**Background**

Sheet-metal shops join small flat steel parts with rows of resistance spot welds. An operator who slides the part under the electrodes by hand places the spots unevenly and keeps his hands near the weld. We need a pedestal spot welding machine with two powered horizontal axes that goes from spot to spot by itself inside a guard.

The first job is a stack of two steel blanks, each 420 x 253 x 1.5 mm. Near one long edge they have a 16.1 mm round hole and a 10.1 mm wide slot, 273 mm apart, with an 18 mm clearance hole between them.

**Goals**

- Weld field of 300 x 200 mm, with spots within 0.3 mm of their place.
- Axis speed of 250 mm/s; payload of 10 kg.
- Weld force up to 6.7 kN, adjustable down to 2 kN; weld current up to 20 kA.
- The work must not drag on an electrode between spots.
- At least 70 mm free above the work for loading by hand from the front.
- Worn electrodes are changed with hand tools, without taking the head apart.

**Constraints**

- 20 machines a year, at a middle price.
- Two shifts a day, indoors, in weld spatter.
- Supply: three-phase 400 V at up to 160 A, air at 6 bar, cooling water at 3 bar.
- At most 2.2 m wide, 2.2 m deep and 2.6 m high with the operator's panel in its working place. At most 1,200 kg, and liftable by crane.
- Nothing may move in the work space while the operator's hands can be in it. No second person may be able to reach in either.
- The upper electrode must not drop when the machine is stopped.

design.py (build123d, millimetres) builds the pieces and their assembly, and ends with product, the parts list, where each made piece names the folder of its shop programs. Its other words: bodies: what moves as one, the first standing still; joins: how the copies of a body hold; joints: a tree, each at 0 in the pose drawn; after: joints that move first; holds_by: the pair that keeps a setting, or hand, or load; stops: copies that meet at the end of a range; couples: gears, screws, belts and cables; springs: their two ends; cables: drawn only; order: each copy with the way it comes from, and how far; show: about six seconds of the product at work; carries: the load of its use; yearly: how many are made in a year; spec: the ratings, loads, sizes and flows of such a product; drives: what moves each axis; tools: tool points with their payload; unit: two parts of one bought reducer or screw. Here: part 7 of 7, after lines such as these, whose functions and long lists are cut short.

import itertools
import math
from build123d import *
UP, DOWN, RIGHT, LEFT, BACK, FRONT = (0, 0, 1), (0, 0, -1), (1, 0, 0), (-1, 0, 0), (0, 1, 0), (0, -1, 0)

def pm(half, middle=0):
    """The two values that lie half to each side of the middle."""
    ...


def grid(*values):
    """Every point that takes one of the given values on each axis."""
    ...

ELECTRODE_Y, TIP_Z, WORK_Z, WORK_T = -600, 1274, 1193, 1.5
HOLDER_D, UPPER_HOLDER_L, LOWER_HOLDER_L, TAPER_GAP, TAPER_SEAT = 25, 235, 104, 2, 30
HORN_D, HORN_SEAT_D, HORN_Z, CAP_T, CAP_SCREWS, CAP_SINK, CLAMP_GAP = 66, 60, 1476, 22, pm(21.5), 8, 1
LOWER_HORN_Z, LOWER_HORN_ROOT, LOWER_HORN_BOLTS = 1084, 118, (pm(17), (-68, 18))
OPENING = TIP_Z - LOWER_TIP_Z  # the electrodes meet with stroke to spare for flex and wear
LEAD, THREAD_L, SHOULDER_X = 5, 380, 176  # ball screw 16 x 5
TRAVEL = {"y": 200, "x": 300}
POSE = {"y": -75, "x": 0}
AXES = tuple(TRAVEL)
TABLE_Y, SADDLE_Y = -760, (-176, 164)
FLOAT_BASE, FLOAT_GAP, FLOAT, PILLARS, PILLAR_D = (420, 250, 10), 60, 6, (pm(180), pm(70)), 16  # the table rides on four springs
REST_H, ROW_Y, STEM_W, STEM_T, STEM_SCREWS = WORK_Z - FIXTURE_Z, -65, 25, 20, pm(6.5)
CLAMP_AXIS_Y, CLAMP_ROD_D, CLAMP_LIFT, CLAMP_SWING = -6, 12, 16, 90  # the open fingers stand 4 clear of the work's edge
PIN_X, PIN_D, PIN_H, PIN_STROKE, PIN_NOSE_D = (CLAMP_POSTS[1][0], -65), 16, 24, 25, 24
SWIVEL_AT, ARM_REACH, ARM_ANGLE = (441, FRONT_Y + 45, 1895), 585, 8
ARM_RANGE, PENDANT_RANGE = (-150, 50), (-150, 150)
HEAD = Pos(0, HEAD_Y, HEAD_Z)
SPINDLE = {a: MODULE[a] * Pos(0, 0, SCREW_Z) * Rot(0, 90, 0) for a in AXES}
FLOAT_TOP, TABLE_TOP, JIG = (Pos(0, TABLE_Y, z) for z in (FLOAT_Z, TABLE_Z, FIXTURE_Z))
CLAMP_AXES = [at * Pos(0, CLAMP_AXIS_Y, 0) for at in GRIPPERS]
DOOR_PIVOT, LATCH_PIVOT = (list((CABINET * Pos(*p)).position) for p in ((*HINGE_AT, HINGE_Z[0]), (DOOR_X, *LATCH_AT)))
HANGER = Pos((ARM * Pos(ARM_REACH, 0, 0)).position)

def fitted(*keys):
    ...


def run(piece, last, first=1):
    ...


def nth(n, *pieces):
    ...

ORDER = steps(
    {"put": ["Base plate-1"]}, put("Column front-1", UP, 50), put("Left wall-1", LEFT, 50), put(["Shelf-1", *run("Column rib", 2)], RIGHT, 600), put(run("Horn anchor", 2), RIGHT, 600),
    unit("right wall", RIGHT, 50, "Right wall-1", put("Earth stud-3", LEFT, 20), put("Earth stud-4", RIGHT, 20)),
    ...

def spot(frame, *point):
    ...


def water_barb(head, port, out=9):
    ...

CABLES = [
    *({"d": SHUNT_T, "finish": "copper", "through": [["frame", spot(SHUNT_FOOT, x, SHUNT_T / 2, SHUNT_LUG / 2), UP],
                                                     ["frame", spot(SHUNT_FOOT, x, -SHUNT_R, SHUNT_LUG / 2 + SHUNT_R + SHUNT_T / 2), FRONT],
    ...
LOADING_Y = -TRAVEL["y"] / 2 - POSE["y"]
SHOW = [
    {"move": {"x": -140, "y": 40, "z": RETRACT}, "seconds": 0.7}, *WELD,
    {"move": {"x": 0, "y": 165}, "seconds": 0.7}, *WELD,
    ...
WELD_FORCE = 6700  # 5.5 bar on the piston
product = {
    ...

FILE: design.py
    "joints": [
        {"name": "y", "type": "slide", "on": "frame", "moves": "saddle", "at": list(SPINDLE["y"].position), "axis": BACK, "range": pm(TRAVEL["y"] / 2, -POSE["y"])},
        {"name": "x", "type": "slide", "on": "saddle", "moves": "slide", "at": list(SPINDLE["x"].position), "axis": RIGHT, "range": pm(TRAVEL["x"] / 2, -POSE["x"])},
        {"name": "float", "type": "slide", "on": "slide", "moves": "table", "at": list(TABLE_TOP.position), "axis": DOWN, "range": [0, FLOAT], "after": {"y": LOADING_Y}},
        {"name": "z", "type": "slide", "on": "frame", "moves": "ram", "at": list(HEAD.position), "axis": DOWN, "range": [0, OPENING]},
        {"name": "y screw", "type": "hinge", "on": "frame", "moves": "y spindle", "at": list(SPINDLE["y"].position), "axis": BACK},
        {"name": "x screw", "type": "hinge", "on": "saddle", "moves": "x spindle", "at": list(SPINDLE["x"].position), "axis": RIGHT},
        *({"name": f"clamp {n}", "type": "screw", "on": "table", "moves": f"finger {n}", "at": list(at.position), "axis": UP, "pitch": CLAMP_LIFT * 360 / CLAMP_SWING, "range": [0, CLAMP_SWING]}
          for n, at in enumerate(CLAMP_AXES, 1)),
        {"name": "pin", "type": "slide", "on": "table", "moves": "locator", "at": [PIN_X[1], TABLE_Y + ROW_Y, WORK_Z], "axis": DOWN, "range": [0, PIN_STROKE]},
        {"name": "arm swivel", "type": "hinge", "on": "frame", "moves": "swing arm", "at": SWIVEL_AT, "axis": UP, "range": ARM_RANGE, "holds_by": ["Swivel foot-1", "Swivel elbow-1"]},
        {"name": "pendant swivel", "type": "hinge", "on": "swing arm", "moves": "pendant", "at": list(HANGER.position), "axis": UP, "range": PENDANT_RANGE,
         "holds_by": ["Swivel elbow-2", "Swivel coupling-1"]},
        {"name": "door", "type": "hinge", "on": "frame", "moves": "door", "at": DOOR_PIVOT, "axis": UP, "range": [0, 186],
         "after": {"latch": 90}, "holds_by": "hand"},
        {"name": "latch", "type": "hinge", "on": "door", "moves": "latch", "at": LATCH_PIVOT, "axis": RIGHT, "range": [0, 90],
         "holds_by": ["Latch housing-1", "Latch cam-1"]},
    ],
    "stops": [
        {"joint": "z", "at": OPENING, "between": run("Electrode", 2)},  # with no work between them
        {"joint": "float", "at": 0, "between": [fitted("float stops")[0], "Ball bushing-1"]},
        {"joint": "float", "at": FLOAT, "between": nth(1, "Table plate", "Ball bushing")},
        *({"joint": "arm swivel", "at": end, "between": ["Swivel elbow-1", "Swivel foot-1"]} for end in ARM_RANGE),
        *({"joint": "pendant swivel", "at": end, "between": ["Swivel coupling-1", "Swivel elbow-2"]} for end in PENDANT_RANGE),
    ],
    "springs": [{"copy": f"Float spring-{n}", "from": ["slide", spot(FLOAT_TOP, x, y, 0)], "to": ["table", spot(FLOAT_TOP, x, y, FLOAT_GAP)]} for n, (x, y) in enumerate(grid(*PILLARS), 1)],
    "couples": [{"follows": f"{a} screw", "drive": a, "ratio": -360 / LEAD, "between": nth(n, "Ball screw", "Ball nut"), "unit": True} for n, a in enumerate(AXES, 1)],
    "drives": [
        # 1.27 N m (3.8 peak) on a lead of 5 at 90% efficiency; 3000 rpm
        *({"joint": a, "by": nth(n, "Servo motor", "Servo rotor"), "rated": 1430, "peak": 4290, "speed": 250} for n, a in enumerate(AXES, 1)),
        # Air at 5.5 bar; the head lifts with 6,300 N
        {"joint": "z", "by": ["Work barrel-1", "Cylinder rod-1"], "rated": WELD_FORCE, "peak": WELD_FORCE, "speed": 200},
        *({"joint": f"clamp {n}", "by": nth(n, "Clamp cylinder", "Clamp rod"), "rated": 2.1, "peak": 2.7, "speed": 300} for n in (1, 2, 3)),  # 208 N down and 270 N up, on the cam's lead
        {"joint": "pin", "by": nth(1, "Pin cylinder", "Pin rod"), "rated": 380, "peak": 440, "speed": 100},
    ],
    "tools": [{"on": "Fixture plate-1", "at": [0, TABLE_Y, WORK_Z], "payload_kg": 10}, {"on": "Electrode-1", "at": [0, ELECTRODE_Y, TIP_Z], "payload_kg": 0}],
    "carries": [{"on": ["Fixture plate-1"], "newtons": 100}],
    "cables": CABLES,
    "order": ORDER,
    "show": SHOW,
    "spec": {
        "grams": 1040000,
        "volts": 400,
        "loads": [{"on": f"{level} horn-1", "newtons": WELD_FORCE, "way": way, "at": [0, ELECTRODE_Y + HOLDER_D, z]} for level, way, z in (("Upper", UP, HORN_Z), ("Lower", DOWN, LOWER_HORN_Z))],
        "flows": [{"of": "water", "bar": 3, "in": water_barb(head, 1, 21), "out": water_barb(head, 0, 21)} for head in (0, 1)],
    },
}
